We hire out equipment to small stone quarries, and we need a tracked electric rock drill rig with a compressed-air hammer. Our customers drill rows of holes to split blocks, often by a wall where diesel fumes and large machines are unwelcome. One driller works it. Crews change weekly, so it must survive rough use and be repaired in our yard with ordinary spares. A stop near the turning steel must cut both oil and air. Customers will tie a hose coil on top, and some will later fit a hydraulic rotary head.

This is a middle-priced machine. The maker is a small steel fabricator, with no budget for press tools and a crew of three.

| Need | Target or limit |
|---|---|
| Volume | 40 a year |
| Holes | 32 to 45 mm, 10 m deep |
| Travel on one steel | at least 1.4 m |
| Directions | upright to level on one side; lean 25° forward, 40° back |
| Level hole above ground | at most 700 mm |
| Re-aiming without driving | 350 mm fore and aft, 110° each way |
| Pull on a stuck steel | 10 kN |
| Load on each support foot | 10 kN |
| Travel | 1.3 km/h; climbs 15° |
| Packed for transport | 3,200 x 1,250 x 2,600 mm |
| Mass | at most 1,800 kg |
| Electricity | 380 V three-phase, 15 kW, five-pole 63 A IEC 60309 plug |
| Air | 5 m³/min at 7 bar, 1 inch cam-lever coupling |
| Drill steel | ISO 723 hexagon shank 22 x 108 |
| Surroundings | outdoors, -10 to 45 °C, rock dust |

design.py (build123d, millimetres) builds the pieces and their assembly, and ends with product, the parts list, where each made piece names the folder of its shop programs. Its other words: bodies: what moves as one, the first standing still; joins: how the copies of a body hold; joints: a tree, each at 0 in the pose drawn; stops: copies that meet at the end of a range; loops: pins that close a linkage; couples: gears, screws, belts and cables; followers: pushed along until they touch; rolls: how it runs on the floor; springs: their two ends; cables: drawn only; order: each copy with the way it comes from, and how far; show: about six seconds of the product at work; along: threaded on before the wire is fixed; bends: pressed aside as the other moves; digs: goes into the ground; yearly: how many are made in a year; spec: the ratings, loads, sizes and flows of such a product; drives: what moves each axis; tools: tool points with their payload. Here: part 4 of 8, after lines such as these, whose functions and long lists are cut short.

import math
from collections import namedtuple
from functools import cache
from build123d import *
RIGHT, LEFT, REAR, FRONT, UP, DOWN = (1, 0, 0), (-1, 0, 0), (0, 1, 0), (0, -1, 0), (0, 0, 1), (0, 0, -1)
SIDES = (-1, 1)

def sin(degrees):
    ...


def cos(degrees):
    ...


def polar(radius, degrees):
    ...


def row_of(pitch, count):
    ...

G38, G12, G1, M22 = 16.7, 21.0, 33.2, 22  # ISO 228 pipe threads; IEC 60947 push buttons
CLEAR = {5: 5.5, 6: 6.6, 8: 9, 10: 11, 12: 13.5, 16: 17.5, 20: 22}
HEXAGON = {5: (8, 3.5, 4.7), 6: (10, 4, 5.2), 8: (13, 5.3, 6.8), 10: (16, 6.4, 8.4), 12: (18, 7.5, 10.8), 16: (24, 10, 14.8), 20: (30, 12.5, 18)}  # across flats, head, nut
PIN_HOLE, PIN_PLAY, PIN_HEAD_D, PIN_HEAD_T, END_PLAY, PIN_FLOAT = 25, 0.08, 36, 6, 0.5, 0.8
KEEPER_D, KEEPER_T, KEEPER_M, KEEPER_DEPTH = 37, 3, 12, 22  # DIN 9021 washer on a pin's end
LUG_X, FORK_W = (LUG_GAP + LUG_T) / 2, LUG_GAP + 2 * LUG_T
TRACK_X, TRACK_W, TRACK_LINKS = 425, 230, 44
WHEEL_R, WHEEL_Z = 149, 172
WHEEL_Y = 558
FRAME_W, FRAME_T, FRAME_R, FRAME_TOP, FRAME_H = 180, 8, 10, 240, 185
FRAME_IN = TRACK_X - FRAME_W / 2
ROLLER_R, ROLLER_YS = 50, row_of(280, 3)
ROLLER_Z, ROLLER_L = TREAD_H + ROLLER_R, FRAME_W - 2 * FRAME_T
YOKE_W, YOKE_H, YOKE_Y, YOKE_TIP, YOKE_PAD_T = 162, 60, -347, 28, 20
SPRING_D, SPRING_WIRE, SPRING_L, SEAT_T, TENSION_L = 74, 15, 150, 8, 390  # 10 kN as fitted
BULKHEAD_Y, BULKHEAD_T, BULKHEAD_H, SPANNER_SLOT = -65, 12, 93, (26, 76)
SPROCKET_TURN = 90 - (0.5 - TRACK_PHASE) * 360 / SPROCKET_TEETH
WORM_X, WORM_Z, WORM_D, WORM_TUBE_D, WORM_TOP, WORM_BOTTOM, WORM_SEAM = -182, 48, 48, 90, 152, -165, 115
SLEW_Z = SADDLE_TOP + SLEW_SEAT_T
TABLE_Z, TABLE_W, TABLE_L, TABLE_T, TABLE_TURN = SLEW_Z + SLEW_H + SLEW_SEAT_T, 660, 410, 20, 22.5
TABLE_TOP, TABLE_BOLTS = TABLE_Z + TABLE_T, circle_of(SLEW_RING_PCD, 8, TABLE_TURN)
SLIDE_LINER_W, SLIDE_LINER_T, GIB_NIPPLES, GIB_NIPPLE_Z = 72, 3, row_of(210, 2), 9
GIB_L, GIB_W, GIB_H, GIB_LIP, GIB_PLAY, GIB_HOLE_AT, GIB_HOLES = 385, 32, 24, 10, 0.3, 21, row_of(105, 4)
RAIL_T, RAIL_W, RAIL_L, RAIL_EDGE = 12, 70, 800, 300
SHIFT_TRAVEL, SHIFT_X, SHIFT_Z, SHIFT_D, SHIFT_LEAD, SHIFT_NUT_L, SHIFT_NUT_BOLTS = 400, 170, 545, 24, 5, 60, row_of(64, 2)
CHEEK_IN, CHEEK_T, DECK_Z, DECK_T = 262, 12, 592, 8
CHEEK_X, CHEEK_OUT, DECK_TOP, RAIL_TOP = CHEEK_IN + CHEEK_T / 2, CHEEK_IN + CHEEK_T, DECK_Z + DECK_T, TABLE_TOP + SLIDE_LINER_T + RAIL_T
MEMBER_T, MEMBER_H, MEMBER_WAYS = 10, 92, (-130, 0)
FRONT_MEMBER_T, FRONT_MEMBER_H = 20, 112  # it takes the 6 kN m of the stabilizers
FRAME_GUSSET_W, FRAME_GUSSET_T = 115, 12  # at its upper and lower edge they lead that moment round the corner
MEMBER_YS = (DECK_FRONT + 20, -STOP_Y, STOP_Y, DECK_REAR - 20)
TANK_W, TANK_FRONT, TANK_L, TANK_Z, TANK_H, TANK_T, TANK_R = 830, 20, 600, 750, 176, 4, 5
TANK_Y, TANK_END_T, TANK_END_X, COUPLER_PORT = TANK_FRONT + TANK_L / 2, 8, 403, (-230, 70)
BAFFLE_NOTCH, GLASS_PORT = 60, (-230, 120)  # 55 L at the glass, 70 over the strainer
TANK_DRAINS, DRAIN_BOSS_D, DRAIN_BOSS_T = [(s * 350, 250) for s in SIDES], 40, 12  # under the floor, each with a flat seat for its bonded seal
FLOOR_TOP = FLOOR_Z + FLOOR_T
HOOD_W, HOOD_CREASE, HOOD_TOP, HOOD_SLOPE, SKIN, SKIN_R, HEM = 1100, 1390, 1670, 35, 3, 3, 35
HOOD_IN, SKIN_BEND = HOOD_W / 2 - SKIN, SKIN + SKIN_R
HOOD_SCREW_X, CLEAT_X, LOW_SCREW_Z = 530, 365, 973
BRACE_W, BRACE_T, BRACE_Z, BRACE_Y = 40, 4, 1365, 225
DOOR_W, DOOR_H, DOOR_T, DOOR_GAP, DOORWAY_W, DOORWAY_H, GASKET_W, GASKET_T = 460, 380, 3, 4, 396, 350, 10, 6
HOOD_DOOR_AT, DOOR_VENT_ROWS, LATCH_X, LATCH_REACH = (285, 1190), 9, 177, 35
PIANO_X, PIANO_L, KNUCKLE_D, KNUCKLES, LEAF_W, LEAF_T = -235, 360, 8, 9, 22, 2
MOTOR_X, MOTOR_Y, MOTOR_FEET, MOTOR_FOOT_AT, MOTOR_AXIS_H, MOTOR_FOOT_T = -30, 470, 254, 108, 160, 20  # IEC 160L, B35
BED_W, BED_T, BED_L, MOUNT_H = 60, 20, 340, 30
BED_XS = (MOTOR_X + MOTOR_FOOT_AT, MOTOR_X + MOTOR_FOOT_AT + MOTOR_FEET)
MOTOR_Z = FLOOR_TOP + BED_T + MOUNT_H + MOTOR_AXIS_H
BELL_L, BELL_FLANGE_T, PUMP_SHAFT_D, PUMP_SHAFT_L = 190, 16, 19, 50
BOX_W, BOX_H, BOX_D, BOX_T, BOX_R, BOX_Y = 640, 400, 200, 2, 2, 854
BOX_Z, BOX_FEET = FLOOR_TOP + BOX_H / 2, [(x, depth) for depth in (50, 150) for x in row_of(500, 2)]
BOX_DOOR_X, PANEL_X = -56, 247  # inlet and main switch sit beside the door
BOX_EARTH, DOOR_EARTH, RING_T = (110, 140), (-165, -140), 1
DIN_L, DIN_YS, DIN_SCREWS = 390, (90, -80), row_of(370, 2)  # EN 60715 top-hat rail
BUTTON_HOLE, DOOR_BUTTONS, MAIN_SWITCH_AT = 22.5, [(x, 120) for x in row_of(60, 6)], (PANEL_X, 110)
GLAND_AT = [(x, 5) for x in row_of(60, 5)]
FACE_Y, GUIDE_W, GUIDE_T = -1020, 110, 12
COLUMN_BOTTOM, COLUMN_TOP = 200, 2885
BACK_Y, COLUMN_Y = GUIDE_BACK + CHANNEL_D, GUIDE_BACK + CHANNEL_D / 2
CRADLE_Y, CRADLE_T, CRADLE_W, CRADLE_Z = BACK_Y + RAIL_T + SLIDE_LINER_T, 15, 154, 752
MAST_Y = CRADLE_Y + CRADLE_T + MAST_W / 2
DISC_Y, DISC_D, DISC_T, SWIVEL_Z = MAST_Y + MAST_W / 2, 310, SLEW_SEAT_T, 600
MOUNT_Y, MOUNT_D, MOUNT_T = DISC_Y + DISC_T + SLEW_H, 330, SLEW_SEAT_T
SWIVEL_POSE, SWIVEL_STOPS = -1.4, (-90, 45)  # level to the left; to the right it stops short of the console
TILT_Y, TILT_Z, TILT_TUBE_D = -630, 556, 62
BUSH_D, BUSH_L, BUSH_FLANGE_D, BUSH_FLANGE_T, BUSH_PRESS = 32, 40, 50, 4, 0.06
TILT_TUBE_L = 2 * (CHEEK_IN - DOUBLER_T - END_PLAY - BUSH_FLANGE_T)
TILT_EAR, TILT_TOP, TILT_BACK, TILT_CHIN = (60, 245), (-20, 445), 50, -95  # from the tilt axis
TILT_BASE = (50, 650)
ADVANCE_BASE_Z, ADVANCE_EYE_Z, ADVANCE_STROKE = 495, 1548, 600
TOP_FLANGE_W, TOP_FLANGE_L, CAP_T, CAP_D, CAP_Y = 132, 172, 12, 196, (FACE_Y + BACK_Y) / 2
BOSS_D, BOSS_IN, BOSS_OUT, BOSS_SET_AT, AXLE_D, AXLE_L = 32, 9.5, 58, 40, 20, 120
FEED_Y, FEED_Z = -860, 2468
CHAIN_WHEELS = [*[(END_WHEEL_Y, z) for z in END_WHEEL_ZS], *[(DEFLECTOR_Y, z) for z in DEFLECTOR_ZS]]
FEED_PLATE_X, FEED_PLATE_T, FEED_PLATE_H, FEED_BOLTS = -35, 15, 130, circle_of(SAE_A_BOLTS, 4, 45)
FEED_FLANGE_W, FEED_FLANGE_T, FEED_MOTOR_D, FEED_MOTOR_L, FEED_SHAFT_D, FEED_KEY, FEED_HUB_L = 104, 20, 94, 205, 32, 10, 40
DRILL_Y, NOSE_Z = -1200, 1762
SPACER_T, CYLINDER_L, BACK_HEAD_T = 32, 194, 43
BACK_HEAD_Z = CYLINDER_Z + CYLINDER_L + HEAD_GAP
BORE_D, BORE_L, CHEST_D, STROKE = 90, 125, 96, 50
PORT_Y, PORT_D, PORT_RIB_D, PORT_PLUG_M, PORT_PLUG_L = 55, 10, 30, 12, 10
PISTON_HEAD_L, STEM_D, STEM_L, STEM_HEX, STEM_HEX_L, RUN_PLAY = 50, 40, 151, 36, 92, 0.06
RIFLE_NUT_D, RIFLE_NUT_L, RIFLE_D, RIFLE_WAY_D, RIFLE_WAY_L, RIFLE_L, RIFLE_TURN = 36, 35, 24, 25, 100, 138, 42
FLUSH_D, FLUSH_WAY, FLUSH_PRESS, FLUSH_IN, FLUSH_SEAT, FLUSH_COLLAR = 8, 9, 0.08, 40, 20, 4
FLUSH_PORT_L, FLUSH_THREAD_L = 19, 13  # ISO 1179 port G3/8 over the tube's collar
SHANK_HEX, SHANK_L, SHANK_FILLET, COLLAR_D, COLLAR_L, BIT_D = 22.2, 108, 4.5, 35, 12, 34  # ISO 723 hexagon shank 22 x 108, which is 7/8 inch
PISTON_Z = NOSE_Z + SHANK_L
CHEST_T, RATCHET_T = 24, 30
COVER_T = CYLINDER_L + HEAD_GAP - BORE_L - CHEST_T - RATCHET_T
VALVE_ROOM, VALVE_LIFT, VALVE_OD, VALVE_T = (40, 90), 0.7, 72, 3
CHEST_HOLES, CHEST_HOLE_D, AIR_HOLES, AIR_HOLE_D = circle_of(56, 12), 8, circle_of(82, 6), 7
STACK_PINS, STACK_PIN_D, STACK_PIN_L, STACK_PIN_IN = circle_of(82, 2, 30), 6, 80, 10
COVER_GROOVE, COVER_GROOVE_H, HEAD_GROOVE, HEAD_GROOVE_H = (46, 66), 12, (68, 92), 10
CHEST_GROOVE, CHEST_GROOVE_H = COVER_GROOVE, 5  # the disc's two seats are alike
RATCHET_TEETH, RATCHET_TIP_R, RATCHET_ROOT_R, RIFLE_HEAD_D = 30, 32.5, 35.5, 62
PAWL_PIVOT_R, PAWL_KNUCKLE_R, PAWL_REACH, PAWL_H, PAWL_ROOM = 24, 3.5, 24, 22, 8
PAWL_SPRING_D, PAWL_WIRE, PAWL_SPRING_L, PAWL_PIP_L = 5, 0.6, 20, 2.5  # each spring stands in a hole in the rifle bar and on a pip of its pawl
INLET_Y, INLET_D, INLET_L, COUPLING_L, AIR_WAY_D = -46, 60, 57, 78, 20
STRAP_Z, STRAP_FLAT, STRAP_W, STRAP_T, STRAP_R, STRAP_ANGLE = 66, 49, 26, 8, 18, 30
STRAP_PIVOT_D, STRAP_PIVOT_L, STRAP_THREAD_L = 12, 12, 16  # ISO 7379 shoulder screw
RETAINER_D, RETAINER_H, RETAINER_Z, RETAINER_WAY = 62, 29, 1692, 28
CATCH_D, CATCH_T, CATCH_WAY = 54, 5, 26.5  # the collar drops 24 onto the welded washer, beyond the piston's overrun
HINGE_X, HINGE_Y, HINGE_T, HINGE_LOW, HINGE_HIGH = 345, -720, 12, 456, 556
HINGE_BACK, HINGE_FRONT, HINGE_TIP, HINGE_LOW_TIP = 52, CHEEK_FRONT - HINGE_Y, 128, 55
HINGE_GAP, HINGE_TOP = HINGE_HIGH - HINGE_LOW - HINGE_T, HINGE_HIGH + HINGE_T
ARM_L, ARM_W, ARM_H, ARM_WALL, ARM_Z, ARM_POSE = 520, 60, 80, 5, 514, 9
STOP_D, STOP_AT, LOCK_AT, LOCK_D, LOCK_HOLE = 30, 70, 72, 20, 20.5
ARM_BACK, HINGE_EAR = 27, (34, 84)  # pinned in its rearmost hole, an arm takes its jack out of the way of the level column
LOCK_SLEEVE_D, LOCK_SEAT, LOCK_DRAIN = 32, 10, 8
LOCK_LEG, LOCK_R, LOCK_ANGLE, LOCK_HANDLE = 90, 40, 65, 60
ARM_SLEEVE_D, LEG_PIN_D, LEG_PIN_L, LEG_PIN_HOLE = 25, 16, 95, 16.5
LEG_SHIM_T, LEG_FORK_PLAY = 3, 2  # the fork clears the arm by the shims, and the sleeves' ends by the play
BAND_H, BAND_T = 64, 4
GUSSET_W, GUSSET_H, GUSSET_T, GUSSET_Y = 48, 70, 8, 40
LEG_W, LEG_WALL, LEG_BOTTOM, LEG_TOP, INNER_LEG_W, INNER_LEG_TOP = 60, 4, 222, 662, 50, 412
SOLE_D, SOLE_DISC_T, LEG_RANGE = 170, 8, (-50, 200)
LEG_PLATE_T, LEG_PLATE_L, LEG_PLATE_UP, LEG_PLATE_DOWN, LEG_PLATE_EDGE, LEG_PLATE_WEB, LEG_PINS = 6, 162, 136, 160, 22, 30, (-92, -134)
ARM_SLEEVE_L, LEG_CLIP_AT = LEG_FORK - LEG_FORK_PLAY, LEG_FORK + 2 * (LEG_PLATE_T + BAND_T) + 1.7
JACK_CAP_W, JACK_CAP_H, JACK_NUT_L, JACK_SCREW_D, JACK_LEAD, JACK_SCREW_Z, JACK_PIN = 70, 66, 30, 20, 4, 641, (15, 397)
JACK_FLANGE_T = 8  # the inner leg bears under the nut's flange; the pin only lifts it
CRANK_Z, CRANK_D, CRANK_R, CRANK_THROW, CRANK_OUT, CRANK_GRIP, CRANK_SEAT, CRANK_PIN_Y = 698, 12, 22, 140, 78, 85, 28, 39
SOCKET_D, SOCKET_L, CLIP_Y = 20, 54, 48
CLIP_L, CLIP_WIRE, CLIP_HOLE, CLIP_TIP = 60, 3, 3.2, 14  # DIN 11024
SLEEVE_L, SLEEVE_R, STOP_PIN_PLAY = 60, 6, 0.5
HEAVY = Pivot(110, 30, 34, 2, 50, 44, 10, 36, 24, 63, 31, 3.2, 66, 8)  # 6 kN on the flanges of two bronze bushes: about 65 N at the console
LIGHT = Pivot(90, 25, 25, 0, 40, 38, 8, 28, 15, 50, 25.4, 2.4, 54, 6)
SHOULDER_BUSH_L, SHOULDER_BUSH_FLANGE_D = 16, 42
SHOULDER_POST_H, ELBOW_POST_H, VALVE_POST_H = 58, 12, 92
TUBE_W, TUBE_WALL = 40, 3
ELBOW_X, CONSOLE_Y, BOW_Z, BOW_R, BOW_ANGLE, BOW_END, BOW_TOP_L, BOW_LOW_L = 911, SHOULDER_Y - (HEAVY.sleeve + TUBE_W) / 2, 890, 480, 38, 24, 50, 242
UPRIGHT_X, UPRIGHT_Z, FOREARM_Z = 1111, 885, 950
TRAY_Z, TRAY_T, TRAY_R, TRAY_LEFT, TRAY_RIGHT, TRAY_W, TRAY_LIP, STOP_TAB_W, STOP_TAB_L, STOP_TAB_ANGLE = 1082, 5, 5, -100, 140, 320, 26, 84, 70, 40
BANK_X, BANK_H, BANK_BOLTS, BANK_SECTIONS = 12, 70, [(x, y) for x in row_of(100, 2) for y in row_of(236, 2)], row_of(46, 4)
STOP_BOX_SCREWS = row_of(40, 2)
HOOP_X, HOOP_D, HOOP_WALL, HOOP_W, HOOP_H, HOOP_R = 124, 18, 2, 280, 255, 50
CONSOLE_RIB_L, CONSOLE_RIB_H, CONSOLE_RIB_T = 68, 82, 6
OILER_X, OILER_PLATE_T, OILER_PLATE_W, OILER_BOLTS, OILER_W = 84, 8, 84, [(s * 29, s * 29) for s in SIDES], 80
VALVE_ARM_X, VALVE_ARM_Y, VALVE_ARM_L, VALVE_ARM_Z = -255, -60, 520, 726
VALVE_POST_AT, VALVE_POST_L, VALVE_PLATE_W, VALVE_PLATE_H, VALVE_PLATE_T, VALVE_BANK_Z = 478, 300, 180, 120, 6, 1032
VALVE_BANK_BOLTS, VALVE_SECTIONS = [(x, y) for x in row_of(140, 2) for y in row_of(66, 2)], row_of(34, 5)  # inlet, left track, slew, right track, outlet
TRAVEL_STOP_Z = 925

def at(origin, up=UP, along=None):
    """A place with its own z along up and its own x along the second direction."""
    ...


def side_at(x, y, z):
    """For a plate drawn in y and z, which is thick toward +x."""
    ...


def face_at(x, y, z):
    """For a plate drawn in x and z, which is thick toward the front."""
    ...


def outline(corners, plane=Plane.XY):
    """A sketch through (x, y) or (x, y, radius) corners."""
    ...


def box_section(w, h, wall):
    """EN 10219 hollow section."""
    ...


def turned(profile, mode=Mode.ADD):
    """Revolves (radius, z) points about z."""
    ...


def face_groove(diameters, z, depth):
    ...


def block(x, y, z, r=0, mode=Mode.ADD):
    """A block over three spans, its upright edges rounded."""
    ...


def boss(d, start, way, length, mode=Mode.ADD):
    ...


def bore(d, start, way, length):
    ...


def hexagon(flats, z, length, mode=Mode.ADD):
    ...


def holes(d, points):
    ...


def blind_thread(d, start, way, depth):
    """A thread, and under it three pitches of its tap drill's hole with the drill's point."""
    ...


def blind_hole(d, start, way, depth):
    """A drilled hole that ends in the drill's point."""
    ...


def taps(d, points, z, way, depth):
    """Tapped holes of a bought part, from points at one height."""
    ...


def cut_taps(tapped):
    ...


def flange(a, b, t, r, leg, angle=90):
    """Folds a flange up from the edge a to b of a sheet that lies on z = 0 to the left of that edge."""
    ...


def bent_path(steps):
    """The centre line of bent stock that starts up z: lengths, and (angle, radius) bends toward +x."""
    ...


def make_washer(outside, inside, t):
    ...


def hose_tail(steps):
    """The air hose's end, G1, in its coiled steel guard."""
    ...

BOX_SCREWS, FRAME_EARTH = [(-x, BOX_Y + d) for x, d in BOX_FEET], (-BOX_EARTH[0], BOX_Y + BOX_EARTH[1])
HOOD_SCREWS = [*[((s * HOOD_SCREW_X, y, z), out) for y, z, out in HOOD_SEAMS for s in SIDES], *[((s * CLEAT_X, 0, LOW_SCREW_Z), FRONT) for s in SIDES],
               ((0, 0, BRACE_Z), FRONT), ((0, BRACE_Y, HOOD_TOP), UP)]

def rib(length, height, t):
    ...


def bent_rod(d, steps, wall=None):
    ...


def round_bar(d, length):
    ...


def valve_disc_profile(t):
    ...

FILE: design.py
@cache
def make_valve_chest():
    with BuildPart() as part:
        turned(valve_disc_profile(CHEST_T))
        face_groove(VALVE_ROOM, CHEST_T - VALVE_T - VALVE_LIFT, VALVE_T + VALVE_LIFT)
        face_groove(CHEST_GROOVE, CHEST_T - VALVE_T - VALVE_LIFT - CHEST_GROOVE_H, CHEST_GROOVE_H)
        holes(CHEST_HOLE_D, CHEST_HOLES)
        for x, y in STACK_PINS:
            blind_hole(STACK_PIN_D + 0.1, (x, y, CHEST_T - VALVE_T - VALVE_LIFT), DOWN, STACK_PIN_IN)
    return part.part


@cache
def make_valve_cover():
    with BuildPart() as part:
        turned(valve_disc_profile(COVER_T))
        face_groove(COVER_GROOVE, 0, COVER_GROOVE_H)
        holes(AIR_HOLE_D, AIR_HOLES)
        holes(STACK_PIN_D + 0.1, STACK_PINS)
        bore(PORT_D, (0, CHEST_D / 2, COVER_GROOVE_H / 2 + 1), FRONT, (CHEST_D - sum(COVER_GROOVE) / 2) / 2)
    return part.part


@cache
def make_valve_disc():
    with BuildPart() as part:
        with BuildSketch():
            Circle(VALVE_OD / 2)
            Circle(VALVE_ROOM[0] / 2 + 0.2, mode=Mode.SUBTRACT)
        extrude(amount=VALVE_T)
    return part.part


TOOTH = 360 / RATCHET_TEETH
PAWL_ANGLES = [7 * TOOTH * k + TOOTH * (k // 2) for k in range(4)]
TOOTH_FACE = PAWL_REACH + 0.5
PAWL_TIP = Vector(polar(RATCHET_ROOT_R, TOOTH_FACE)) * (1 - 0.5 / TOOTH) + Vector(polar(RATCHET_TIP_R, TOOTH_FACE - TOOTH)) * (0.5 / TOOTH)
PAWL_HEEL, PAWL_TOE = Vector(PAWL_PIVOT_R - 2.4, 2), Vector(polar(RATCHET_TIP_R - 1, PAWL_REACH))
PAWL_BACK = (PAWL_TOE - PAWL_HEEL).normalized()
PAWL_SEAT, PAWL_PUSH = (PAWL_HEEL + PAWL_TOE) / 2, PAWL_BACK.cross(Vector(UP))
PAWL_WALL, PAWL_SPRING_AT = (PAWL_SEAT - PAWL_PUSH * depth for depth in (PAWL_ROOM, PAWL_SPRING_L))
PAWL_FLOOR = RATCHET_T - PAWL_H - 0.4


@cache
def make_ratchet_ring():
    with BuildPart() as part:
        with BuildSketch():
            Circle(CHEST_D / 2 - RUN_PLAY / 2)
            add(outline([polar(r, TOOTH_FACE + TOOTH * k) for k in range(RATCHET_TEETH) for r in (RATCHET_ROOT_R, RATCHET_TIP_R)]), mode=Mode.SUBTRACT)
        extrude(amount=RATCHET_T)
        holes(AIR_HOLE_D, AIR_HOLES)
        holes(STACK_PIN_D + 0.1, STACK_PINS)
    return part.part

@cache
def make_rifle_bar():
    with BuildPart() as part:  # its helical splines are drawn plain
        turned([(FLUSH_WAY / 2, -RIFLE_L), (RIFLE_D / 2, -RIFLE_L), (RIFLE_D / 2, 0), (RIFLE_HEAD_D / 2, 0), (RIFLE_HEAD_D / 2, RATCHET_T - 0.2), (FLUSH_WAY / 2, RATCHET_T - 0.2)])
        with BuildSketch(Plane.XY.offset(PAWL_FLOOR)):
            with Locations(*[Rot(0, 0, a) for a in PAWL_ANGLES]):
                Polygon((PAWL_PIVOT_R, 0), (RIFLE_HEAD_D / 2 + 4, 6), (28, 22), PAWL_WALL + PAWL_BACK * 6, PAWL_WALL - PAWL_BACK * 6, align=None)
                with Locations((PAWL_PIVOT_R, 0)):
                    Circle(PAWL_KNUCKLE_R + 0.05)
        extrude(amount=RATCHET_T, mode=Mode.SUBTRACT)
        with Locations(*[Rot(0, 0, a) for a in PAWL_ANGLES]):
            bore(PAWL_SPRING_D + 0.4, PAWL_SPRING_AT + (0, 0, PAWL_FLOOR + 0.1 + PAWL_H / 2), PAWL_PUSH, PAWL_SPRING_L - PAWL_ROOM + 1)
    return part.part


@cache
def make_pawl():
    with BuildPart() as part:
        with BuildSketch():
            Circle(PAWL_KNUCKLE_R)
            Polygon((0.5, 1), *[p - (PAWL_PIVOT_R, 0) for p in (PAWL_TIP, PAWL_TOE, PAWL_HEEL)], align=None)
        extrude(amount=PAWL_H)
        boss(PAWL_SPRING_D - 2 * PAWL_WIRE - 0.4, PAWL_SEAT + (-PAWL_PIVOT_R, 0, PAWL_H / 2), -PAWL_PUSH, PAWL_PIP_L)
    return part.part


@cache
def make_rifle_nut():
    with BuildPart() as part:
        turned([(RIFLE_D / 2 + 0.1, 0), (RIFLE_NUT_D / 2 - 0.5, 0), ((RIFLE_NUT_D + BUSH_PRESS) / 2, 1.5), ((RIFLE_NUT_D + BUSH_PRESS) / 2, RIFLE_NUT_L), (RIFLE_D / 2 + 0.1, RIFLE_NUT_L)])
    return part.part


FLUSH_L = BACK_HEAD_Z + BACK_HEAD_T - FLUSH_PORT_L - PISTON_Z + FLUSH_IN  # up to its collar


@cache
def make_flushing_tube():
    r, seat, top = FLUSH_D / 2, (FLUSH_D + FLUSH_PRESS) / 2, FLUSH_L + FLUSH_COLLAR
    with BuildPart() as part:
        turned([(r - 1.5, 0), (r - 0.3, 0), (r - 0.1, 1), (r - 0.1, FLUSH_L - FLUSH_SEAT - 2), (seat, FLUSH_L - FLUSH_SEAT), (seat, FLUSH_L), (r + 2, FLUSH_L), (r + 2, top), (r - 1.5, top)])
    return part.part


def adapter_threads(length):
    return [(G1, (0, 0, 0), DOWN, 16)], [(G1, (0, 0, length), DOWN, 18)]


@cache
def make_inlet_swivel():
    with BuildPart() as part:
        revolve(outline([(AIR_WAY_D / 2, -16), (G1 / 2, -16), (G1 / 2, 0), (INLET_D / 2, 0), (INLET_D / 2, INLET_L - 12, 14), (23, INLET_L), (AIR_WAY_D / 2, INLET_L)], Plane.XZ), Axis.Z)
        cut_taps(adapter_threads(INLET_L)[1])
    return part.part


@cache
def make_hose_coupling():
    with BuildPart() as part:
        turned([(0, -16), (G1 / 2, -16), (G1 / 2, 0), (17, 0), (17, 38), (22, 40), (22, 54), (20, 55), (20, 58), (22, 59), (22, COUPLING_L), (0, COUPLING_L)])
        hexagon(38, 0, 10)
        hexagon(40, 14, 18)
        Hole(AIR_WAY_D / 2)
        cut_taps(adapter_threads(COUPLING_L)[1])
    return part.part


HAMMER_TAIL, OILER_TAIL = [14, (153, 48), 165], [22, (45, 55), 120]


def make_hammer_hose_tail():
    return hose_tail(HAMMER_TAIL)


def make_oiler_hose_tail():
    return hose_tail(OILER_TAIL)


@cache
def make_retainer_ring():
    with BuildPart() as part:
        turned(RETAINER_PROFILE)
        block((-RETAINER_WAY / 2, RETAINER_WAY / 2), (0, RETAINER_D), (0, RETAINER_H), mode=Mode.SUBTRACT)
    return part.part


RETAINER_PROFILE = [(RETAINER_WAY / 2, 0), (RETAINER_D / 2 - 6, 0), (RETAINER_D / 2, 6), (RETAINER_D / 2, RETAINER_H - 1), (RETAINER_D / 2 - 1, RETAINER_H), (RETAINER_WAY / 2, RETAINER_H)]
STRAP_LEG = (STRAP_FLAT - RETAINER_D / 2 - STRAP_R * (1 - cos(STRAP_ANGLE))) / sin(STRAP_ANGLE)
STRAP_L = NOSE_Z + STRAP_Z - RETAINER_Z - 12 - STRAP_LEG * cos(STRAP_ANGLE) - STRAP_R * sin(STRAP_ANGLE)


@cache
def make_retainer_strap():
    y = STRAP_W / 2
    with BuildPart() as part:
        with BuildSketch():
            Circle(y)
            Rectangle(STRAP_L, STRAP_W, align=(Align.MIN, Align.CENTER))
        extrude(amount=STRAP_T)
        Hole(STRAP_PIVOT_D / 2 + 0.1)
        flange((STRAP_L, -y), (STRAP_L, y), STRAP_T, STRAP_R, STRAP_LEG, STRAP_ANGLE)
    return part.part


@cache
def make_retainer_washer():
    """A horseshoe that opens toward the column."""
    with BuildPart() as part:
        with BuildSketch():
            Circle(CATCH_D / 2)
            with Locations((0, CATCH_D / 2)):
                SlotCenterToCenter(CATCH_D, CATCH_WAY, rotation=90, mode=Mode.SUBTRACT)
        extrude(amount=CATCH_T)
    return part.part


@cache
def make_drill_steel():
    """Integral steel with a chisel bit; the origin is the top of its collar."""
    tip, neck, collar = 1 - NOSE_Z, SHANK_HEX / 2 - 0.1, COLLAR_D / 2
    with BuildPart() as part:
        hexagon(SHANK_HEX, tip + 50, SHANK_L - tip - 50)
        turned([(0, 2 * SHANK_FILLET), (neck, 2 * SHANK_FILLET), (neck, 0, SHANK_FILLET), (collar - 1, 0), (collar, -1), (collar, 1 - COLLAR_L), (collar - 1, -COLLAR_L), (0, -COLLAR_L)])
        turned([(0, tip), (BIT_D / 2, tip), (BIT_D / 2 - 1, tip + 28), (SHANK_HEX / 2 - 0.5, tip + 70), (0, tip + 70)])
        for s in SIDES:
            extrude(outline([(s * 0.5, tip), (s * BIT_D, tip), (s * BIT_D, tip + 22)], Plane.XZ), BIT_D, both=True, mode=Mode.SUBTRACT)
        bore(6.5, (0, 0, tip + 22), UP, SHANK_L - tip)
        bore(FLUSH_WAY, (0, 0, SHANK_L), DOWN, FLUSH_IN + 20)
        bore(5, (-BIT_D / 2, 0, tip + 26), RIGHT, BIT_D)
    return part.part


# ================================================================ stabilizers
HINGE_ROOT = CHEEK_OUT - HINGE_X
LOCK_HOLES = [polar(LOCK_AT, angle) for angle in (ARM_BACK - ARM_POSE, -ARM_POSE, -90)]


@cache
def make_hinge_quadrant():
    ear_x, ear_y = HINGE_EAR
    with BuildPart() as part:
        extrude(outline([(HINGE_ROOT, HINGE_FRONT), (HINGE_TIP - 18, HINGE_FRONT, 60), (HINGE_TIP + 4, ear_y, 45), (ear_x, ear_y, 16), (ear_x, HINGE_BACK, 8), (HINGE_ROOT, HINGE_BACK)]), HINGE_T)
        Hole(PIN_HOLE / 2)
        holes(LOCK_HOLE, LOCK_HOLES)
    return part.part


@cache
def make_hinge_shelf():
    with BuildPart() as part:
        extrude(outline([(HINGE_ROOT, HINGE_FRONT), (0, HINGE_FRONT, 20), (HINGE_LOW_TIP, -20, 30), (HINGE_LOW_TIP, HINGE_BACK, 25), (HINGE_ROOT, HINGE_BACK)]), HINGE_T)
        Hole(PIN_HOLE / 2)
    return part.part


@cache
def make_hinge_stop():
    return round_bar(STOP_D, HINGE_GAP)


@cache
def make_hinge_gusset():
    return rib(GUSSET_W, GUSSET_H, GUSSET_T)


@cache
def make_arm_knuckle():
    with BuildPart() as part:
        with BuildSketch():
            RectangleRounded(ARM_W, ARM_W, 3)
        extrude(amount=HINGE_GAP - 2 * END_PLAY)
        Hole(PIN_HOLE / 2)
    return part.part


@cache
def make_stabilizer_arm():
    """Runs along z from the knuckle's face, with y up."""
    with BuildPart() as part:
        extrude(box_section(ARM_W, ARM_H, ARM_WALL), ARM_L - ARM_W / 2 - LEG_W / 2 - 4)
        bore(LOCK_SLEEVE_D + 0.25, (0, -ARM_H / 2, LOCK_AT - ARM_W / 2), REAR, ARM_H)
        for d in LEG_PINS:
            bore(ARM_SLEEVE_D + 0.25, (-ARM_W / 2, 0, ARM_L + d - ARM_W / 2), RIGHT, ARM_W)
    return part.part


@cache
def make_arm_sleeve():
    return make_washer(ARM_SLEEVE_D, LEG_PIN_HOLE, ARM_SLEEVE_L)


@cache
def make_lock_sleeve():
    """Holds the lock pin upright through both walls of the arm."""
    with BuildPart() as part:
        turned([(LOCK_DRAIN / 2, 0), (LOCK_SLEEVE_D / 2, 0), (LOCK_SLEEVE_D / 2, ARM_H), (LOCK_HOLE / 2, ARM_H), (LOCK_HOLE / 2, LOCK_SEAT), (LOCK_DRAIN / 2, LOCK_SEAT)])
    return part.part


LOCK_BENDS = [LOCK_LEG, (LOCK_ANGLE, LOCK_R), LOCK_HANDLE]


@cache
def make_lock_pin():
    return bent_rod(LOCK_D, LOCK_BENDS)


@cache
def make_leg_plate():
    edge, tip, web = -LEG_W / 2, -LEG_PLATE_L, ARM_H / 2 + 8
    with BuildPart() as part:
        extrude(outline([(LEG_PLATE_EDGE, -LEG_PLATE_DOWN), (LEG_PLATE_EDGE, LEG_PLATE_UP), (edge, LEG_PLATE_UP), (tip, web + 22, 22), (tip, -web - 8, 22), (edge, -LEG_PLATE_DOWN)]), LEG_PLATE_T)
        for way, reach in ((1, LEG_PLATE_UP), (-1, LEG_PLATE_DOWN)):
            window = [(edge - 5, way * web, 4), (edge - 5, way * (reach - LEG_PLATE_WEB), 4), (tip + LEG_PLATE_WEB - 6, way * web, 4)]
            extrude(outline(window), LEG_PLATE_T, mode=Mode.SUBTRACT)
        holes(LEG_PIN_HOLE, [(d, 0) for d in LEG_PINS])
    return part.part


@cache
def make_leg_shim():
    with BuildPart() as part:
        block((-LEG_PLATE_EDGE, LEG_PLATE_EDGE), (-LEG_PLATE_DOWN, LEG_PLATE_UP), (0, LEG_SHIM_T))
    return part.part


@cache
def make_leg_band():
    with BuildPart() as part:
        block((6 - LEG_PLATE_L, LEG_PLATE_EDGE), (-BAND_H / 2, BAND_H / 2), (0, BAND_T), 4)
        holes(LEG_PIN_HOLE, [(d, 0) for d in LEG_PINS])
    return part.part


@cache
def make_leg_pin():
    with BuildPart() as part:
        turned([(0, -4.5), (11.5, -4.5), (12.5, -3.5), (12.5, 0), (LEG_PIN_D / 2, 0), (LEG_PIN_D / 2, LEG_PIN_L - 2), (LEG_PIN_D / 2 - 1.2, LEG_PIN_L), (0, LEG_PIN_L)])
        bore(CLIP_HOLE, (-LEG_PIN_D, 0, LEG_CLIP_AT), RIGHT, 2 * LEG_PIN_D)
    return part.part


@cache
def make_spring_clip(shaft):
    """Its straight leg passes through the shaft, and its bow snaps over it."""
    bow, knee, rise = (shaft + CLIP_WIRE) / 2, 4, 33
    eye = (bow * cos(rise) - knee * (1 - cos(rise))) / 2
    return bent_rod(CLIP_WIRE, [CLIP_L, (180, eye), CLIP_L - CLIP_TIP - (bow + knee) * sin(rise), (-rise, knee), (2 * rise, bow), (-rise - 20, knee), 3])


@cache
def make_outer_leg():
    with BuildPart() as part:
        extrude(box_section(LEG_W, LEG_W, LEG_WALL), LEG_TOP - LEG_BOTTOM)
        bore(CLEAR[12], (-LEG_W / 2, 0, JACK_SCREW_Z - LEG_BOTTOM), RIGHT, LEG_W)
        bore(8, (0, JACK_PIN[0], JACK_PIN[1] - LEG_BOTTOM), RIGHT, LEG_W)  # way in for the nut's pin
    return part.part


@cache
def make_inner_leg():
    with BuildPart() as part:
        extrude(box_section(INNER_LEG_W, INNER_LEG_W, LEG_WALL), INNER_LEG_TOP - SOLE_DISC_T)
        bore(6, (-INNER_LEG_W / 2, JACK_PIN[0], JACK_PIN[1] - SOLE_DISC_T), RIGHT, INNER_LEG_W)
    return part.part


@cache
def make_leg_disc():
    with BuildPart() as part:
        with BuildSketch():
            Circle(SOLE_D / 2)
        extrude(amount=SOLE_DISC_T)
        Hole(SOLE_DISC_T / 2)  # drain
    return part.part


JACK_SPIGOT = LEG_TOP - INNER_LEG_TOP - JACK_FLANGE_T - LEG_RANGE[1]
JACK_AXIS = CRANK_Z - LEG_TOP
JACK_TAPS = [(12, (s * (LEG_W / 2 - LEG_WALL), 0, JACK_SCREW_Z - LEG_TOP), (-s, 0, 0), 14) for s in SIDES]


@cache
def make_jack_head():
    """Sits on the outer leg; the crank leaves toward -y."""
    w, inner = JACK_CAP_W / 2, LEG_W / 2 - LEG_WALL
    with BuildPart() as part:
        block((-w, w), (-w, w), (0, JACK_CAP_H), 6)
        fillet(part.faces().sort_by(Axis.Z)[-1].edges(), 4)
        block((-inner, inner), (0.2 - inner, inner - 0.2), (-JACK_SPIGOT, 0), 5)
        block((4 - w, w - 4), (4 - w, w - 4), (6, JACK_CAP_H - 4), mode=Mode.SUBTRACT)
        bore(JACK_SCREW_D + 0.1, (0, 0, -JACK_SPIGOT), UP, JACK_SPIGOT + 6)
        bore(20.1, (0, 0, JACK_AXIS), FRONT, w)
        for s in SIDES:
            for z in row_of(24, 2):
                boss(7, (s * 24, -w, JACK_AXIS + z), FRONT, 2)
        cut_taps(JACK_TAPS)
    return part.part


@cache
def make_jack_screw():
    end = INNER_LEG_TOP - JACK_NUT_L + LEG_RANGE[0] - LEG_TOP
    r = JACK_SCREW_D / 2
    with BuildPart() as part:
        turned([(0, end - 5), (17, end - 5), (17, end), (r, end), (r, 6.1), (17, 6.1), (17, 11), (24, JACK_AXIS - 24.3), (15, JACK_AXIS - 15.3), (0, JACK_AXIS - 15.3)])
    return part.part


@cache
def make_jack_pinion():
    """Its z points at the crank from the screw's axis."""
    with BuildPart() as part:
        turned([(0, 15.3), (15, 15.3), (24, 24.3), (17, 30.8), (SOCKET_D / 2, 30.8), (SOCKET_D / 2, SOCKET_L), (0, SOCKET_L)])
        bore(CRANK_D + 0.3, (0, 0, CRANK_SEAT), UP, 30)
        block((-2.1, 2.1), (-11, 11), (CRANK_PIN_Y - 3, SOCKET_L), mode=Mode.SUBTRACT)
        bore(CLIP_HOLE, (-CRANK_D, 0, CLIP_Y), RIGHT, 2 * CRANK_D)
    return part.part


@cache
def make_jack_nut():
    w = INNER_LEG_W / 2 - LEG_WALL - 0.2
    with BuildPart() as part:
        block((-w, w), (-w, w), (0, JACK_NUT_L), 5)
        block((-INNER_LEG_W / 2, INNER_LEG_W / 2), (-INNER_LEG_W / 2, INNER_LEG_W / 2), (JACK_NUT_L, JACK_NUT_L + JACK_FLANGE_T), 2 * LEG_WALL)
        Hole(JACK_SCREW_D / 2 + 0.1)
        bore(6, (-w, JACK_PIN[0], JACK_PIN[1] - INNER_LEG_TOP + JACK_NUT_L), RIGHT, 2 * w)
    return part.part


CRANK_BENDS = [CRANK_OUT - CRANK_SEAT - CRANK_R, (90, CRANK_R), CRANK_THROW - 2 * CRANK_R, (-90, CRANK_R), CRANK_GRIP - CRANK_R]


@cache
def make_crank():
    with BuildPart() as part:
        add(bent_rod(CRANK_D, CRANK_BENDS))
        bore(4, (0, -CRANK_D, CRANK_PIN_Y - CRANK_SEAT), REAR, 2 * CRANK_D)
        bore(CLIP_HOLE, (-CRANK_D, 0, CLIP_Y - CRANK_SEAT), RIGHT, 2 * CRANK_D)
    return part.part


@cache
def make_crank_grip():
    with BuildPart() as part:
        turned([(CRANK_D / 2 - 0.2, 0), (10, 0), (12, 30), (12, 64), (9, 68), (0, 68), (0, 62), (CRANK_D / 2 - 0.2, 62)])
    return part.part


# ================================================================ valve stations
def pivot_stack(size):
    return SLEEVE_L + 2 * size.flange + size.spring_h


def post_profile(size, height):
    top, r = height + pivot_stack(size), (size.bore - PIN_PLAY) / 2
    return [(0, 0), (size.post / 2, 0), (size.post / 2, height), (r, height), (r, top - 0.3), (r - 0.3, top), (0, top)]


def pivot_post(size, height):
    with BuildPart() as part:
        turned(post_profile(size, height))
        blind_thread(KEEPER_M, (0, 0, height + pivot_stack(size)), DOWN, KEEPER_DEPTH)
        bore(size.stop_d, (-size.post, 0, height + size.flange + size.stop_z), RIGHT, 2 * size.post)
    return part.part


@cache
def make_shoulder_post():
    return pivot_post(HEAVY, SHOULDER_POST_H)


@cache
def make_elbow_post():
    return pivot_post(LIGHT, ELBOW_POST_H)


@cache
def make_valve_arm_post():
    return pivot_post(LIGHT, VALVE_POST_H)


def stop_slot(size):
    """How far from the axis the slot's floor lies, so that its ends meet the stop pin."""
    return size.seat / 2 * cos(size.swing / 2 + math.degrees(math.asin(size.stop_d / size.seat))), size.stop_d + 2 * STOP_PIN_PLAY


def pivot_sleeve(size):
    floor, width = stop_slot(size)
    with BuildPart() as part:
        with BuildSketch():
            RectangleRounded(size.sleeve, size.sleeve, SLEEVE_R)
        extrude(amount=SLEEVE_L)
        Hole(size.seat / 2)
        block((floor, size.sleeve), (-size.sleeve, size.sleeve), (size.stop_z - width / 2, size.stop_z + width / 2), mode=Mode.SUBTRACT)
    return part.part


@cache
def make_shoulder_sleeve():
    return pivot_sleeve(HEAVY)


@cache
def make_pivot_sleeve():
    return pivot_sleeve(LIGHT)


@cache
def make_shoulder_bush():
    r, seat, rim, end = HEAVY.bore / 2, HEAVY.seat / 2, SHOULDER_BUSH_FLANGE_D / 2, SHOULDER_BUSH_L - HEAVY.flange
    with BuildPart() as part:
        turned([(r + 0.6, -HEAVY.flange), (rim, -HEAVY.flange), (rim, 0), (seat, 0), (seat, end - 1), (seat - 0.4, end), (r, end), (r, 0.6 - HEAVY.flange)])
    return part.part


def disc_spring(size):
    return make_washer(size.spring_d, size.spring_bore, size.spring_h)


def make_shoulder_cap():
    return make_washer(HEAVY.cap_d, CLEAR[KEEPER_M], HEAVY.cap_t)


def make_pivot_cap():
    return make_washer(LIGHT.cap_d, CLEAR[KEEPER_M], LIGHT.cap_t)


BOW_BENDS = [BOW_TOP_L, (BOW_ANGLE, BOW_R), BOW_LOW_L]


@cache
def make_console_bow():
    with BuildPart() as part:
        sweep(box_section(TUBE_W, TUBE_W, TUBE_WALL), bent_path(BOW_BENDS))
    return part.part


def square_tube(length):
    with BuildPart() as part:
        extrude(box_section(TUBE_W, TUBE_W, TUBE_WALL), length)
    return part.part


@cache
def make_console_forearm():
    return square_tube(UPRIGHT_X - ELBOW_X - LIGHT.sleeve / 2 - TUBE_W / 2)


@cache
def make_console_upright():
    return square_tube(TRAY_Z - TRAY_T - UPRIGHT_Z)


@cache
def make_valve_arm():
    return square_tube(VALVE_ARM_L - LIGHT.sleeve / 2)


@cache
def make_valve_upright():
    with BuildPart() as part:
        add(square_tube(VALVE_POST_L))
        for d in STOP_BOX_SCREWS:
            bore(CLEAR[5], (0, -TUBE_W / 2, TRAVEL_STOP_Z + d - VALVE_ARM_Z - TUBE_W / 2), REAR, TUBE_W)
    return part.part


@cache
def make_console_rib():
    with BuildPart() as part:
        extrude(outline([(0, 0), (0, CONSOLE_RIB_H), (-CONSOLE_RIB_L / 2, CONSOLE_RIB_H), (-CONSOLE_RIB_L, 0)]), CONSOLE_RIB_T)
    return part.part


# The middle of the stop box's seat on the tray's slanted tab, with z out of the tray's upper face.
STOP_TAB = Pos(TRAY_RIGHT, 0, TRAY_T + TRAY_R) * Rot(0, -STOP_TAB_ANGLE, 0) * at((STOP_TAB_L / 2 + 3, 0, -TRAY_T - TRAY_R), DOWN, RIGHT)


@cache
def make_console_tray():
    """Drawn upside down: its upper face lies on z = 0."""
    y = TRAY_W / 2
    with BuildPart() as part:
        block((TRAY_LEFT, TRAY_RIGHT), (-y, y), (0, TRAY_T))
        holes(CLEAR[8], [(BANK_X + u, v) for u, v in BANK_BOLTS])
        flange((TRAY_LEFT, -y), (TRAY_RIGHT, -y), TRAY_T, TRAY_R, TRAY_LIP)
        flange((TRAY_RIGHT, y), (TRAY_LEFT, y), TRAY_T, TRAY_R, TRAY_LIP)
        flange((TRAY_RIGHT, -STOP_TAB_W / 2), (TRAY_RIGHT, STOP_TAB_W / 2), TRAY_T, TRAY_R, STOP_TAB_L, STOP_TAB_ANGLE)
        with Locations(*[STOP_TAB * Pos(0, v) for v in STOP_BOX_SCREWS]):
            Hole(CLEAR[5] / 2, TRAY_T)
    return part.part


HOOP_BENDS = [HOOP_H - HOOP_R, (90, HOOP_R), HOOP_W - 2 * HOOP_R, (90, HOOP_R), HOOP_H - HOOP_R]


@cache
def make_guard_hoop():
    return bent_rod(HOOP_D, HOOP_BENDS, HOOP_WALL)


@cache
def make_oiler_plate():
    with BuildPart() as part:
        block((-TUBE_W / 2 - 8, OILER_X + OILER_PLATE_W / 2), (-OILER_PLATE_W / 2, OILER_PLATE_W / 2), (0, OILER_PLATE_T), 8)
        with Locations((OILER_X, 0)):
            Hole(25)
            holes(CLEAR[8], OILER_BOLTS)
    return part.part


@cache
def make_valve_plate():
    with BuildPart() as part:
        with BuildSketch():
            RectangleRounded(VALVE_PLATE_W, VALVE_PLATE_H, 8)
        extrude(amount=VALVE_PLATE_T)
        holes(CLEAR[8], VALVE_BANK_BOLTS)
    return part.part


WORK_PORTS, GAUGE_PORTS = [(x, y) for x in row_of(64, 2) for y in BANK_SECTIONS], [(28, 118), (28, -118), (60, -118)]  # the feed gauge stands alone, and the main gauge looks over the pull gauge
WORK_LEVER_WAY = (cos(25), 0, sin(25))
WORK_LEVERS = [(8, (104, y, 52), (-WORK_LEVER_WAY[0], 0, -WORK_LEVER_WAY[2]), 12) for y in BANK_SECTIONS]
WORK_SUPPLY = [(G38, (-70, y, 35), RIGHT, 13) for y in row_of(236, 2)]
WORK_BANK_TAPS = [*taps(8, BANK_BOLTS, 0, UP, 18), *taps(G38, WORK_PORTS + GAUGE_PORTS, BANK_H, DOWN, 13), *WORK_LEVERS, *WORK_SUPPLY]


@cache
def make_work_valve_bank():
    with BuildPart() as part:
        block((-62, 62), (-136, 136), (0, BANK_H - 6))
        for y in (*BANK_SECTIONS, *row_of(236, 2)):
            block((-70, 70), (y - 21.5, y + 21.5), (0, BANK_H), 4)
        for (_, spot, way, _), y in zip(WORK_LEVERS, BANK_SECTIONS):
            boss(30, (-70, y, 35), LEFT, 42)
            block((70, 92), (y - 17, y + 17), (14, 62), 3)
            boss(18, spot, way, 22)
        cut_taps(WORK_BANK_TAPS)
    return part.part


INLET_SECTION, *SPOOLS, OUTLET_SECTION = VALVE_SECTIONS
# Upper row: the spools' A ports, carry-over and P. Lower row: their B ports and T.
TRAVEL_UPPER, TRAVEL_LOWER = taps(G38, [(x, 18) for x in (*SPOOLS, OUTLET_SECTION, INLET_SECTION)], 56, DOWN, 13), taps(G38, [(x, -22) for x in (*SPOOLS, OUTLET_SECTION)], 56, DOWN, 13)
TRAVEL_LEVERS = [(8, (SPOOLS[0], 82, 30), FRONT, 12), (8, (SPOOLS[1], 70, 8), UP, 12), (8, (SPOOLS[2], 82, 30), FRONT, 12)]  # the slew's lever points at the driver
TRAVEL_BANK_TAPS = [*taps(8, VALVE_BANK_BOLTS, 0, UP, 18), *TRAVEL_UPPER, *TRAVEL_LOWER, *TRAVEL_LEVERS]


@cache
def make_travel_valve_bank():
    with BuildPart() as part:
        block((-88, 88), (-58, 44), (0, 48), 6)
        block((-94, 94), (52, 82), (8, 52), 3)
        for x in VALVE_SECTIONS:
            block((x - 15, x + 15), (-40, 36), (48, 56), 10)
        for x in SPOOLS:
            boss(24, (x, -80, 24), REAR, 134)
        boss(22, (INLET_SECTION, -58, 24), FRONT, 30)  # the inlet's relief valve
        cut_taps(TRAVEL_BANK_TAPS)
    return part.part


LEVER_THREAD = [(8, (0, 0, 0), DOWN, 10)]


@cache
def make_valve_lever():
    with BuildPart() as part:
        turned([(0, -10), (4, -10), (4, 0), (6, 0), (6, 5), (4, 5), (4, 78), (7, 80), (9, 118), (6, 124), (0, 124)])
    return part.part


@cache
def make_pressure_gauge(stem):
    with BuildPart() as part:
        boss(G38, (0, 0, 0), DOWN, 11)
        hexagon(22, 0, 12)
        boss(14, (0, 0, 0), UP, stem)
        hexagon(22, stem - 62, 26)
        boss(66, (-14, 0, stem), RIGHT, 30)
        bore(58, (16, 0, stem), LEFT, 3)
    return part.part


STOP_BOX_TAPS = [*taps(5, [(0, y) for y in STOP_BOX_SCREWS], 0, UP, 11.5), (M22, (0, 0, 52), DOWN, 16)]


@cache
def make_stop_box():
    with BuildPart() as part:
        block((-32, 32), (-34, 34), (0, 52), 6)
        block((-28, 28), (-30, 30), (12, 36), mode=Mode.SUBTRACT)
        bore(21, (0, 0, 52), DOWN, 48)
        for out in (FRONT, REAR):
            boss(18, Vector(out) * 34 + (0, 0, 24), out, 12)
            bore(9, (0, 0, 24), out, 46)
        cut_taps(STOP_BOX_TAPS)
    return part.part


OILER_TAPS = [*taps(8, OILER_BOLTS, 0, DOWN, 16), (G1, (0, 0, 0), DOWN, 18), (G1, (0, -OILER_W / 2, -OILER_W / 2 - 4), REAR, 18), (G38, (OILER_W / 2, 0, -20), LEFT, 13)]


@cache
def make_line_oiler():
    w = OILER_W / 2
    with BuildPart() as part:
        block((-w, w), (-w, w), (-OILER_W, 0), 5)
        turned([(0, -OILER_W), (34, -OILER_W), (34, -180), (26, -190), (0, -190)])
        turned([(0, -OILER_W + 8), (30, -OILER_W + 8), (30, -178), (0, -178)], Mode.SUBTRACT)
        bore(AIR_WAY_D, (0, 0, 0), DOWN, w + 14)
        bore(AIR_WAY_D - 1, (0, 0, -w - 4), FRONT, w)
        cut_taps(OILER_TAPS)
    return part.part


COCK_PORT = [(G1, (0, 45, 58), FRONT, 18)]


@cache
def make_air_cock():
    with BuildPart() as part:
        boss(G1, (0, 0, 0), DOWN, 16)
        hexagon(38, 0, 22)
        turned([(0, 22), (18, 22), (23, 38), (23, 76), (14, 88), (8, 88), (8, 104), (0, 104)])
        block((-10, 95), (-9, 9), (104, 109), 6)
        boss(41, (0, 0, 58), REAR, 45)
        bore(AIR_WAY_D, (0, 0, -16), UP, 88)
        bore(AIR_WAY_D - 1, (0, 0, 58), REAR, 45)
        cut_taps(COCK_PORT)
    return part.part


@cache
def make_air_stop_valve():
    """Its coil and reset knob stand along x, and it ends in a 1 inch cam-lever adapter."""
    with BuildPart() as part:
        boss(G1, (0, 0, 0), DOWN, 16)
        hexagon(41, 0, 84)
        boss(64, (10, 0, 42), RIGHT, 26)
        boss(36, (36, 0, 42), RIGHT, 44)
        boss(10, (80, 0, 42), RIGHT, 8)
        boss(26, (88, 0, 42), RIGHT, 10)
        boss(22, (62, 0, 42), FRONT, 44)
        turned([(0, 84), (18.3, 84), (18.3, 100), (14.5, 106), (18.3, 112), (18.3, 122), (0, 122)])
        bore(AIR_WAY_D - 1, (0, 0, -16), UP, 138)
        bore(9, (62, -44, 42), REAR, 14)
    return part.part


# ================================================================ places
def bolted(seat, points, z=0, out=UP):
    """Places for screws whose heads bear at these points of a seat."""
    return [seat * at((x, y, z), out) for x, y in points]


def screwed_in(seat, tapped, along=None):
    """Places for what screws into the tapped holes of a part."""
    return [seat * at(start, -Vector(way), along) for _, start, way, _ in tapped]


def out_at(s, x, y, z, t):
    """For an upright plate whose own x points away from the middle, centred on y."""
    return at((s * x, y + s * t / 2, z), (0, -s, 0), (s, 0, 0))


def flat_at(s, x, y, z, t):
    """For a level plate whose own x points away from the middle; the left one is turned over."""
    return at((s * x, y, z + t * (s < 0)), (0, 0, s), (s, 0, 0))


TRACKS = [Pos(s * TRACK_X, 0, 0) for s in SIDES]
IDLERS = [track * side_at(0, -WHEEL_Y, WHEEL_Z) for track in TRACKS]
ROLLERS = [track * side_at(0, y, ROLLER_Z) for track in TRACKS for y in ROLLER_YS]
TENSIONERS = [track * at((0, YOKE_Y, WHEEL_Z), REAR) for track in TRACKS]
TENSION_NUTS = (YOKE_PAD_T + SPRING_L + 2 * SEAT_T, BULKHEAD_Y - YOKE_Y - HEXAGON[20][2], BULKHEAD_Y + BULKHEAD_T - YOKE_Y, -FRAME_T - HEXAGON[20][2])
HUBS = [at((s * FRAME_IN, WHEEL_Y, WHEEL_Z), (s, 0, 0), REAR) for s in SIDES]
DRUMS = [hub * Rot(0, 0, s * SPROCKET_TURN) for s, hub in zip(SIDES, HUBS)]
SLIDERS = [place * at((0, 0, s * YOKE_W / 2), (0, 0, s), RIGHT) for s in SIDES for place in IDLERS]

LEAN = Pos(0, 0, SWIVEL_Z) * Rot(0, SWIVEL_POSE, 0) * Pos(0, 0, -SWIVEL_Z)
SLEWS = [Pos(0, 0, SLEW_Z), face_at(0, MOUNT_Y, SWIVEL_Z)]
SLEW_RINGS = [SLEWS[0] * Rot(0, 0, TABLE_TURN), LEAN * SLEWS[1]]
FEED_MOTOR = LEAN * side_at(FEED_PLATE_X, FEED_Y, FEED_Z)
FEED_MOTOR_BOLTS = bolted(FEED_MOTOR, FEED_BOLTS, -FEED_FLANGE_T, DOWN)
ORBITS = [slew * at((WORM_X, WORM_TOP, WORM_Z), REAR, RIGHT) for slew in SLEWS]

GIBS = [*[at((s * (RAIL_EDGE - GIB_LIP), 0, RAIL_TOP - RAIL_T), UP, (0, -s, 0)) for s in SIDES], *[LEAN * at((s * (GUIDE_W / 2 - GIB_LIP), BACK_Y + RAIL_T, CRADLE_Z), FRONT, (0, 0, -s)) for s in SIDES]]
FRAME_GUSSET_ZS = (DECK_Z - FRONT_MEMBER_H, DECK_Z - FRAME_GUSSET_T)
SHIFT_SCREW, SHIFT_NUT = at((SHIFT_X, MEMBER_YS[3] + MEMBER_T / 2, SHIFT_Z), REAR, RIGHT), Pos(SHIFT_X, 0, TABLE_TOP)

FLOOR = Pos(0, 0, FLOOR_TOP)
TANK_PORTS = [at((s * (TANK_END_X + TANK_END_T), TANK_Y + y, TANK_Z + z), (s, 0, 0)) for s, (y, z) in zip(SIDES, (GLASS_PORT, COUPLER_PORT))]
DRAINS = bolted(Pos(0, TANK_Y, TANK_Z), TANK_DRAINS, 0, DOWN)
HANDHOLES = [at((s * (TANK_END_X + TANK_END_T), TANK_Y, TANK_Z + TANK_H / 2), (s, 0, 0), REAR) for s in SIDES]
HOOD_NUTS = [at(spot, out) * at((0, 0, -SKIN - (SKIN if spot[0] else BRACE_T)), DOWN) for spot, out in HOOD_SCREWS if abs(spot[0]) != CLEAT_X]
MOTOR = at((MOTOR_X, MOTOR_Y, MOTOR_Z), LEFT, FRONT)
PUMP = MOTOR * Pos(0, 0, BELL_L)
MOTOR_MOUNTS = [Pos(x, MOTOR_Y + y, FLOOR_TOP + BED_T) for x in BED_XS for y in row_of(MOTOR_FEET, 2)]
BOX = at((0, BOX_Y, BOX_Z), REAR, LEFT)
BOX_INSIDE, BOX_FRONT = BOX * Pos(BOX_DOOR_X, 0), BOX * Pos(0, 0, BOX_D + SKIN)
DOORWAYS = [*[at((s * HOOD_IN, *HOOD_DOOR_AT), (s, 0, 0), REAR) for s in SIDES], BOX_FRONT * Pos(BOX_DOOR_X, 0)]
DOORS, PIANOS = [place * Pos(0, 0, DOOR_GAP + DOOR_T) for place in DOORWAYS], [place * Pos(PIANO_X, 0, KNUCKLE_D / 2) for place in DOORWAYS]
DOOR, LATCHES = DOORS[2], [door * Pos(LATCH_X, 0) for door in DOORS]
EARTHS = [FLOOR * Pos(*FRAME_EARTH, BOX_T), DOOR * at((*DOOR_EARTH, -DOOR_T), DOWN, RIGHT)]
EARTH_RINGS = [place * Pos(0, 0, HEXAGON[6][2]) for place in EARTHS]
DIN_RAILS = [BOX_INSIDE * Pos(0, y, BOX_T) for y in DIN_YS]
BUTTONS, GLANDS = bolted(DOOR, DOOR_BUTTONS), bolted(BOX_INSIDE, GLAND_AT, 0, DOWN)
PANEL_NUTS = [*bolted(DOOR, DOOR_BUTTONS, -DOOR_T, DOWN), *bolted(BOX_FRONT, [MAIN_SWITCH_AT], -SKIN, DOWN), *bolted(BOX_INSIDE, GLAND_AT, BOX_T), *[latch * at((0, 0, -DOOR_T), DOWN) for latch in LATCHES]]

TILT_AXIS = (TILT_Y, TILT_Z)
TILT_EYE = (TILT_Y + TILT_EAR[0], TILT_Z + TILT_EAR[1])
TILT_WAY = Vector(0, *TILT_EYE) - Vector(0, *TILT_BASE)
TILT_BARREL, TILT_ROD = (at((0, *eye), TILT_WAY, RIGHT) for eye in (TILT_BASE, TILT_EYE))
TILT_PINS = [at((s * CHEEK_OUT, *TILT_AXIS), (-s, 0, 0), REAR) for s in SIDES]
TILT_BUSHES = [at((s * TILT_TUBE_L / 2, *TILT_AXIS), (-s, 0, 0), UP) for s in SIDES]
NIPPLES = [*[place * at((TILT_TUBE_D / 2, 0, BUSH_L / 2), RIGHT) for place in TILT_BUSHES], *[gib * at((x, GIB_W, GIB_NIPPLE_Z), REAR) for gib in GIBS for x in GIB_NIPPLES]]
ADVANCE_BARREL, ADVANCE_ROD = (LEAN * Pos(0, MAST_Y, z) for z in (ADVANCE_BASE_Z, ADVANCE_EYE_Z))
CYLINDER_PINS = [*[side_at(-FORK_W / 2, *eye) for eye in (TILT_BASE, TILT_EYE, (TILT_Y + TILT_TOP[0], TILT_Z + TILT_TOP[1]))], *[eye * side_at(-FORK_W / 2, 0, 0) for eye in (ADVANCE_BARREL, ADVANCE_ROD)]]

FACE = LEAN * face_at(0, FACE_Y, 0)
CAP = LEAN * Pos(0, CAP_Y, COLUMN_TOP)
WHEELS = [LEAN * side_at(0, y, z) for y, z in CHAIN_WHEELS]
BOSSES = [LEAN * at((s * BOSS_IN, y, z), (s, 0, 0), FRONT if y < FACE_Y else REAR) for y, z in CHAIN_WHEELS for s in SIDES]
CROSS_PLATE = LEAN * face_at(0, BACK_Y, ADVANCE_EYE_Z)
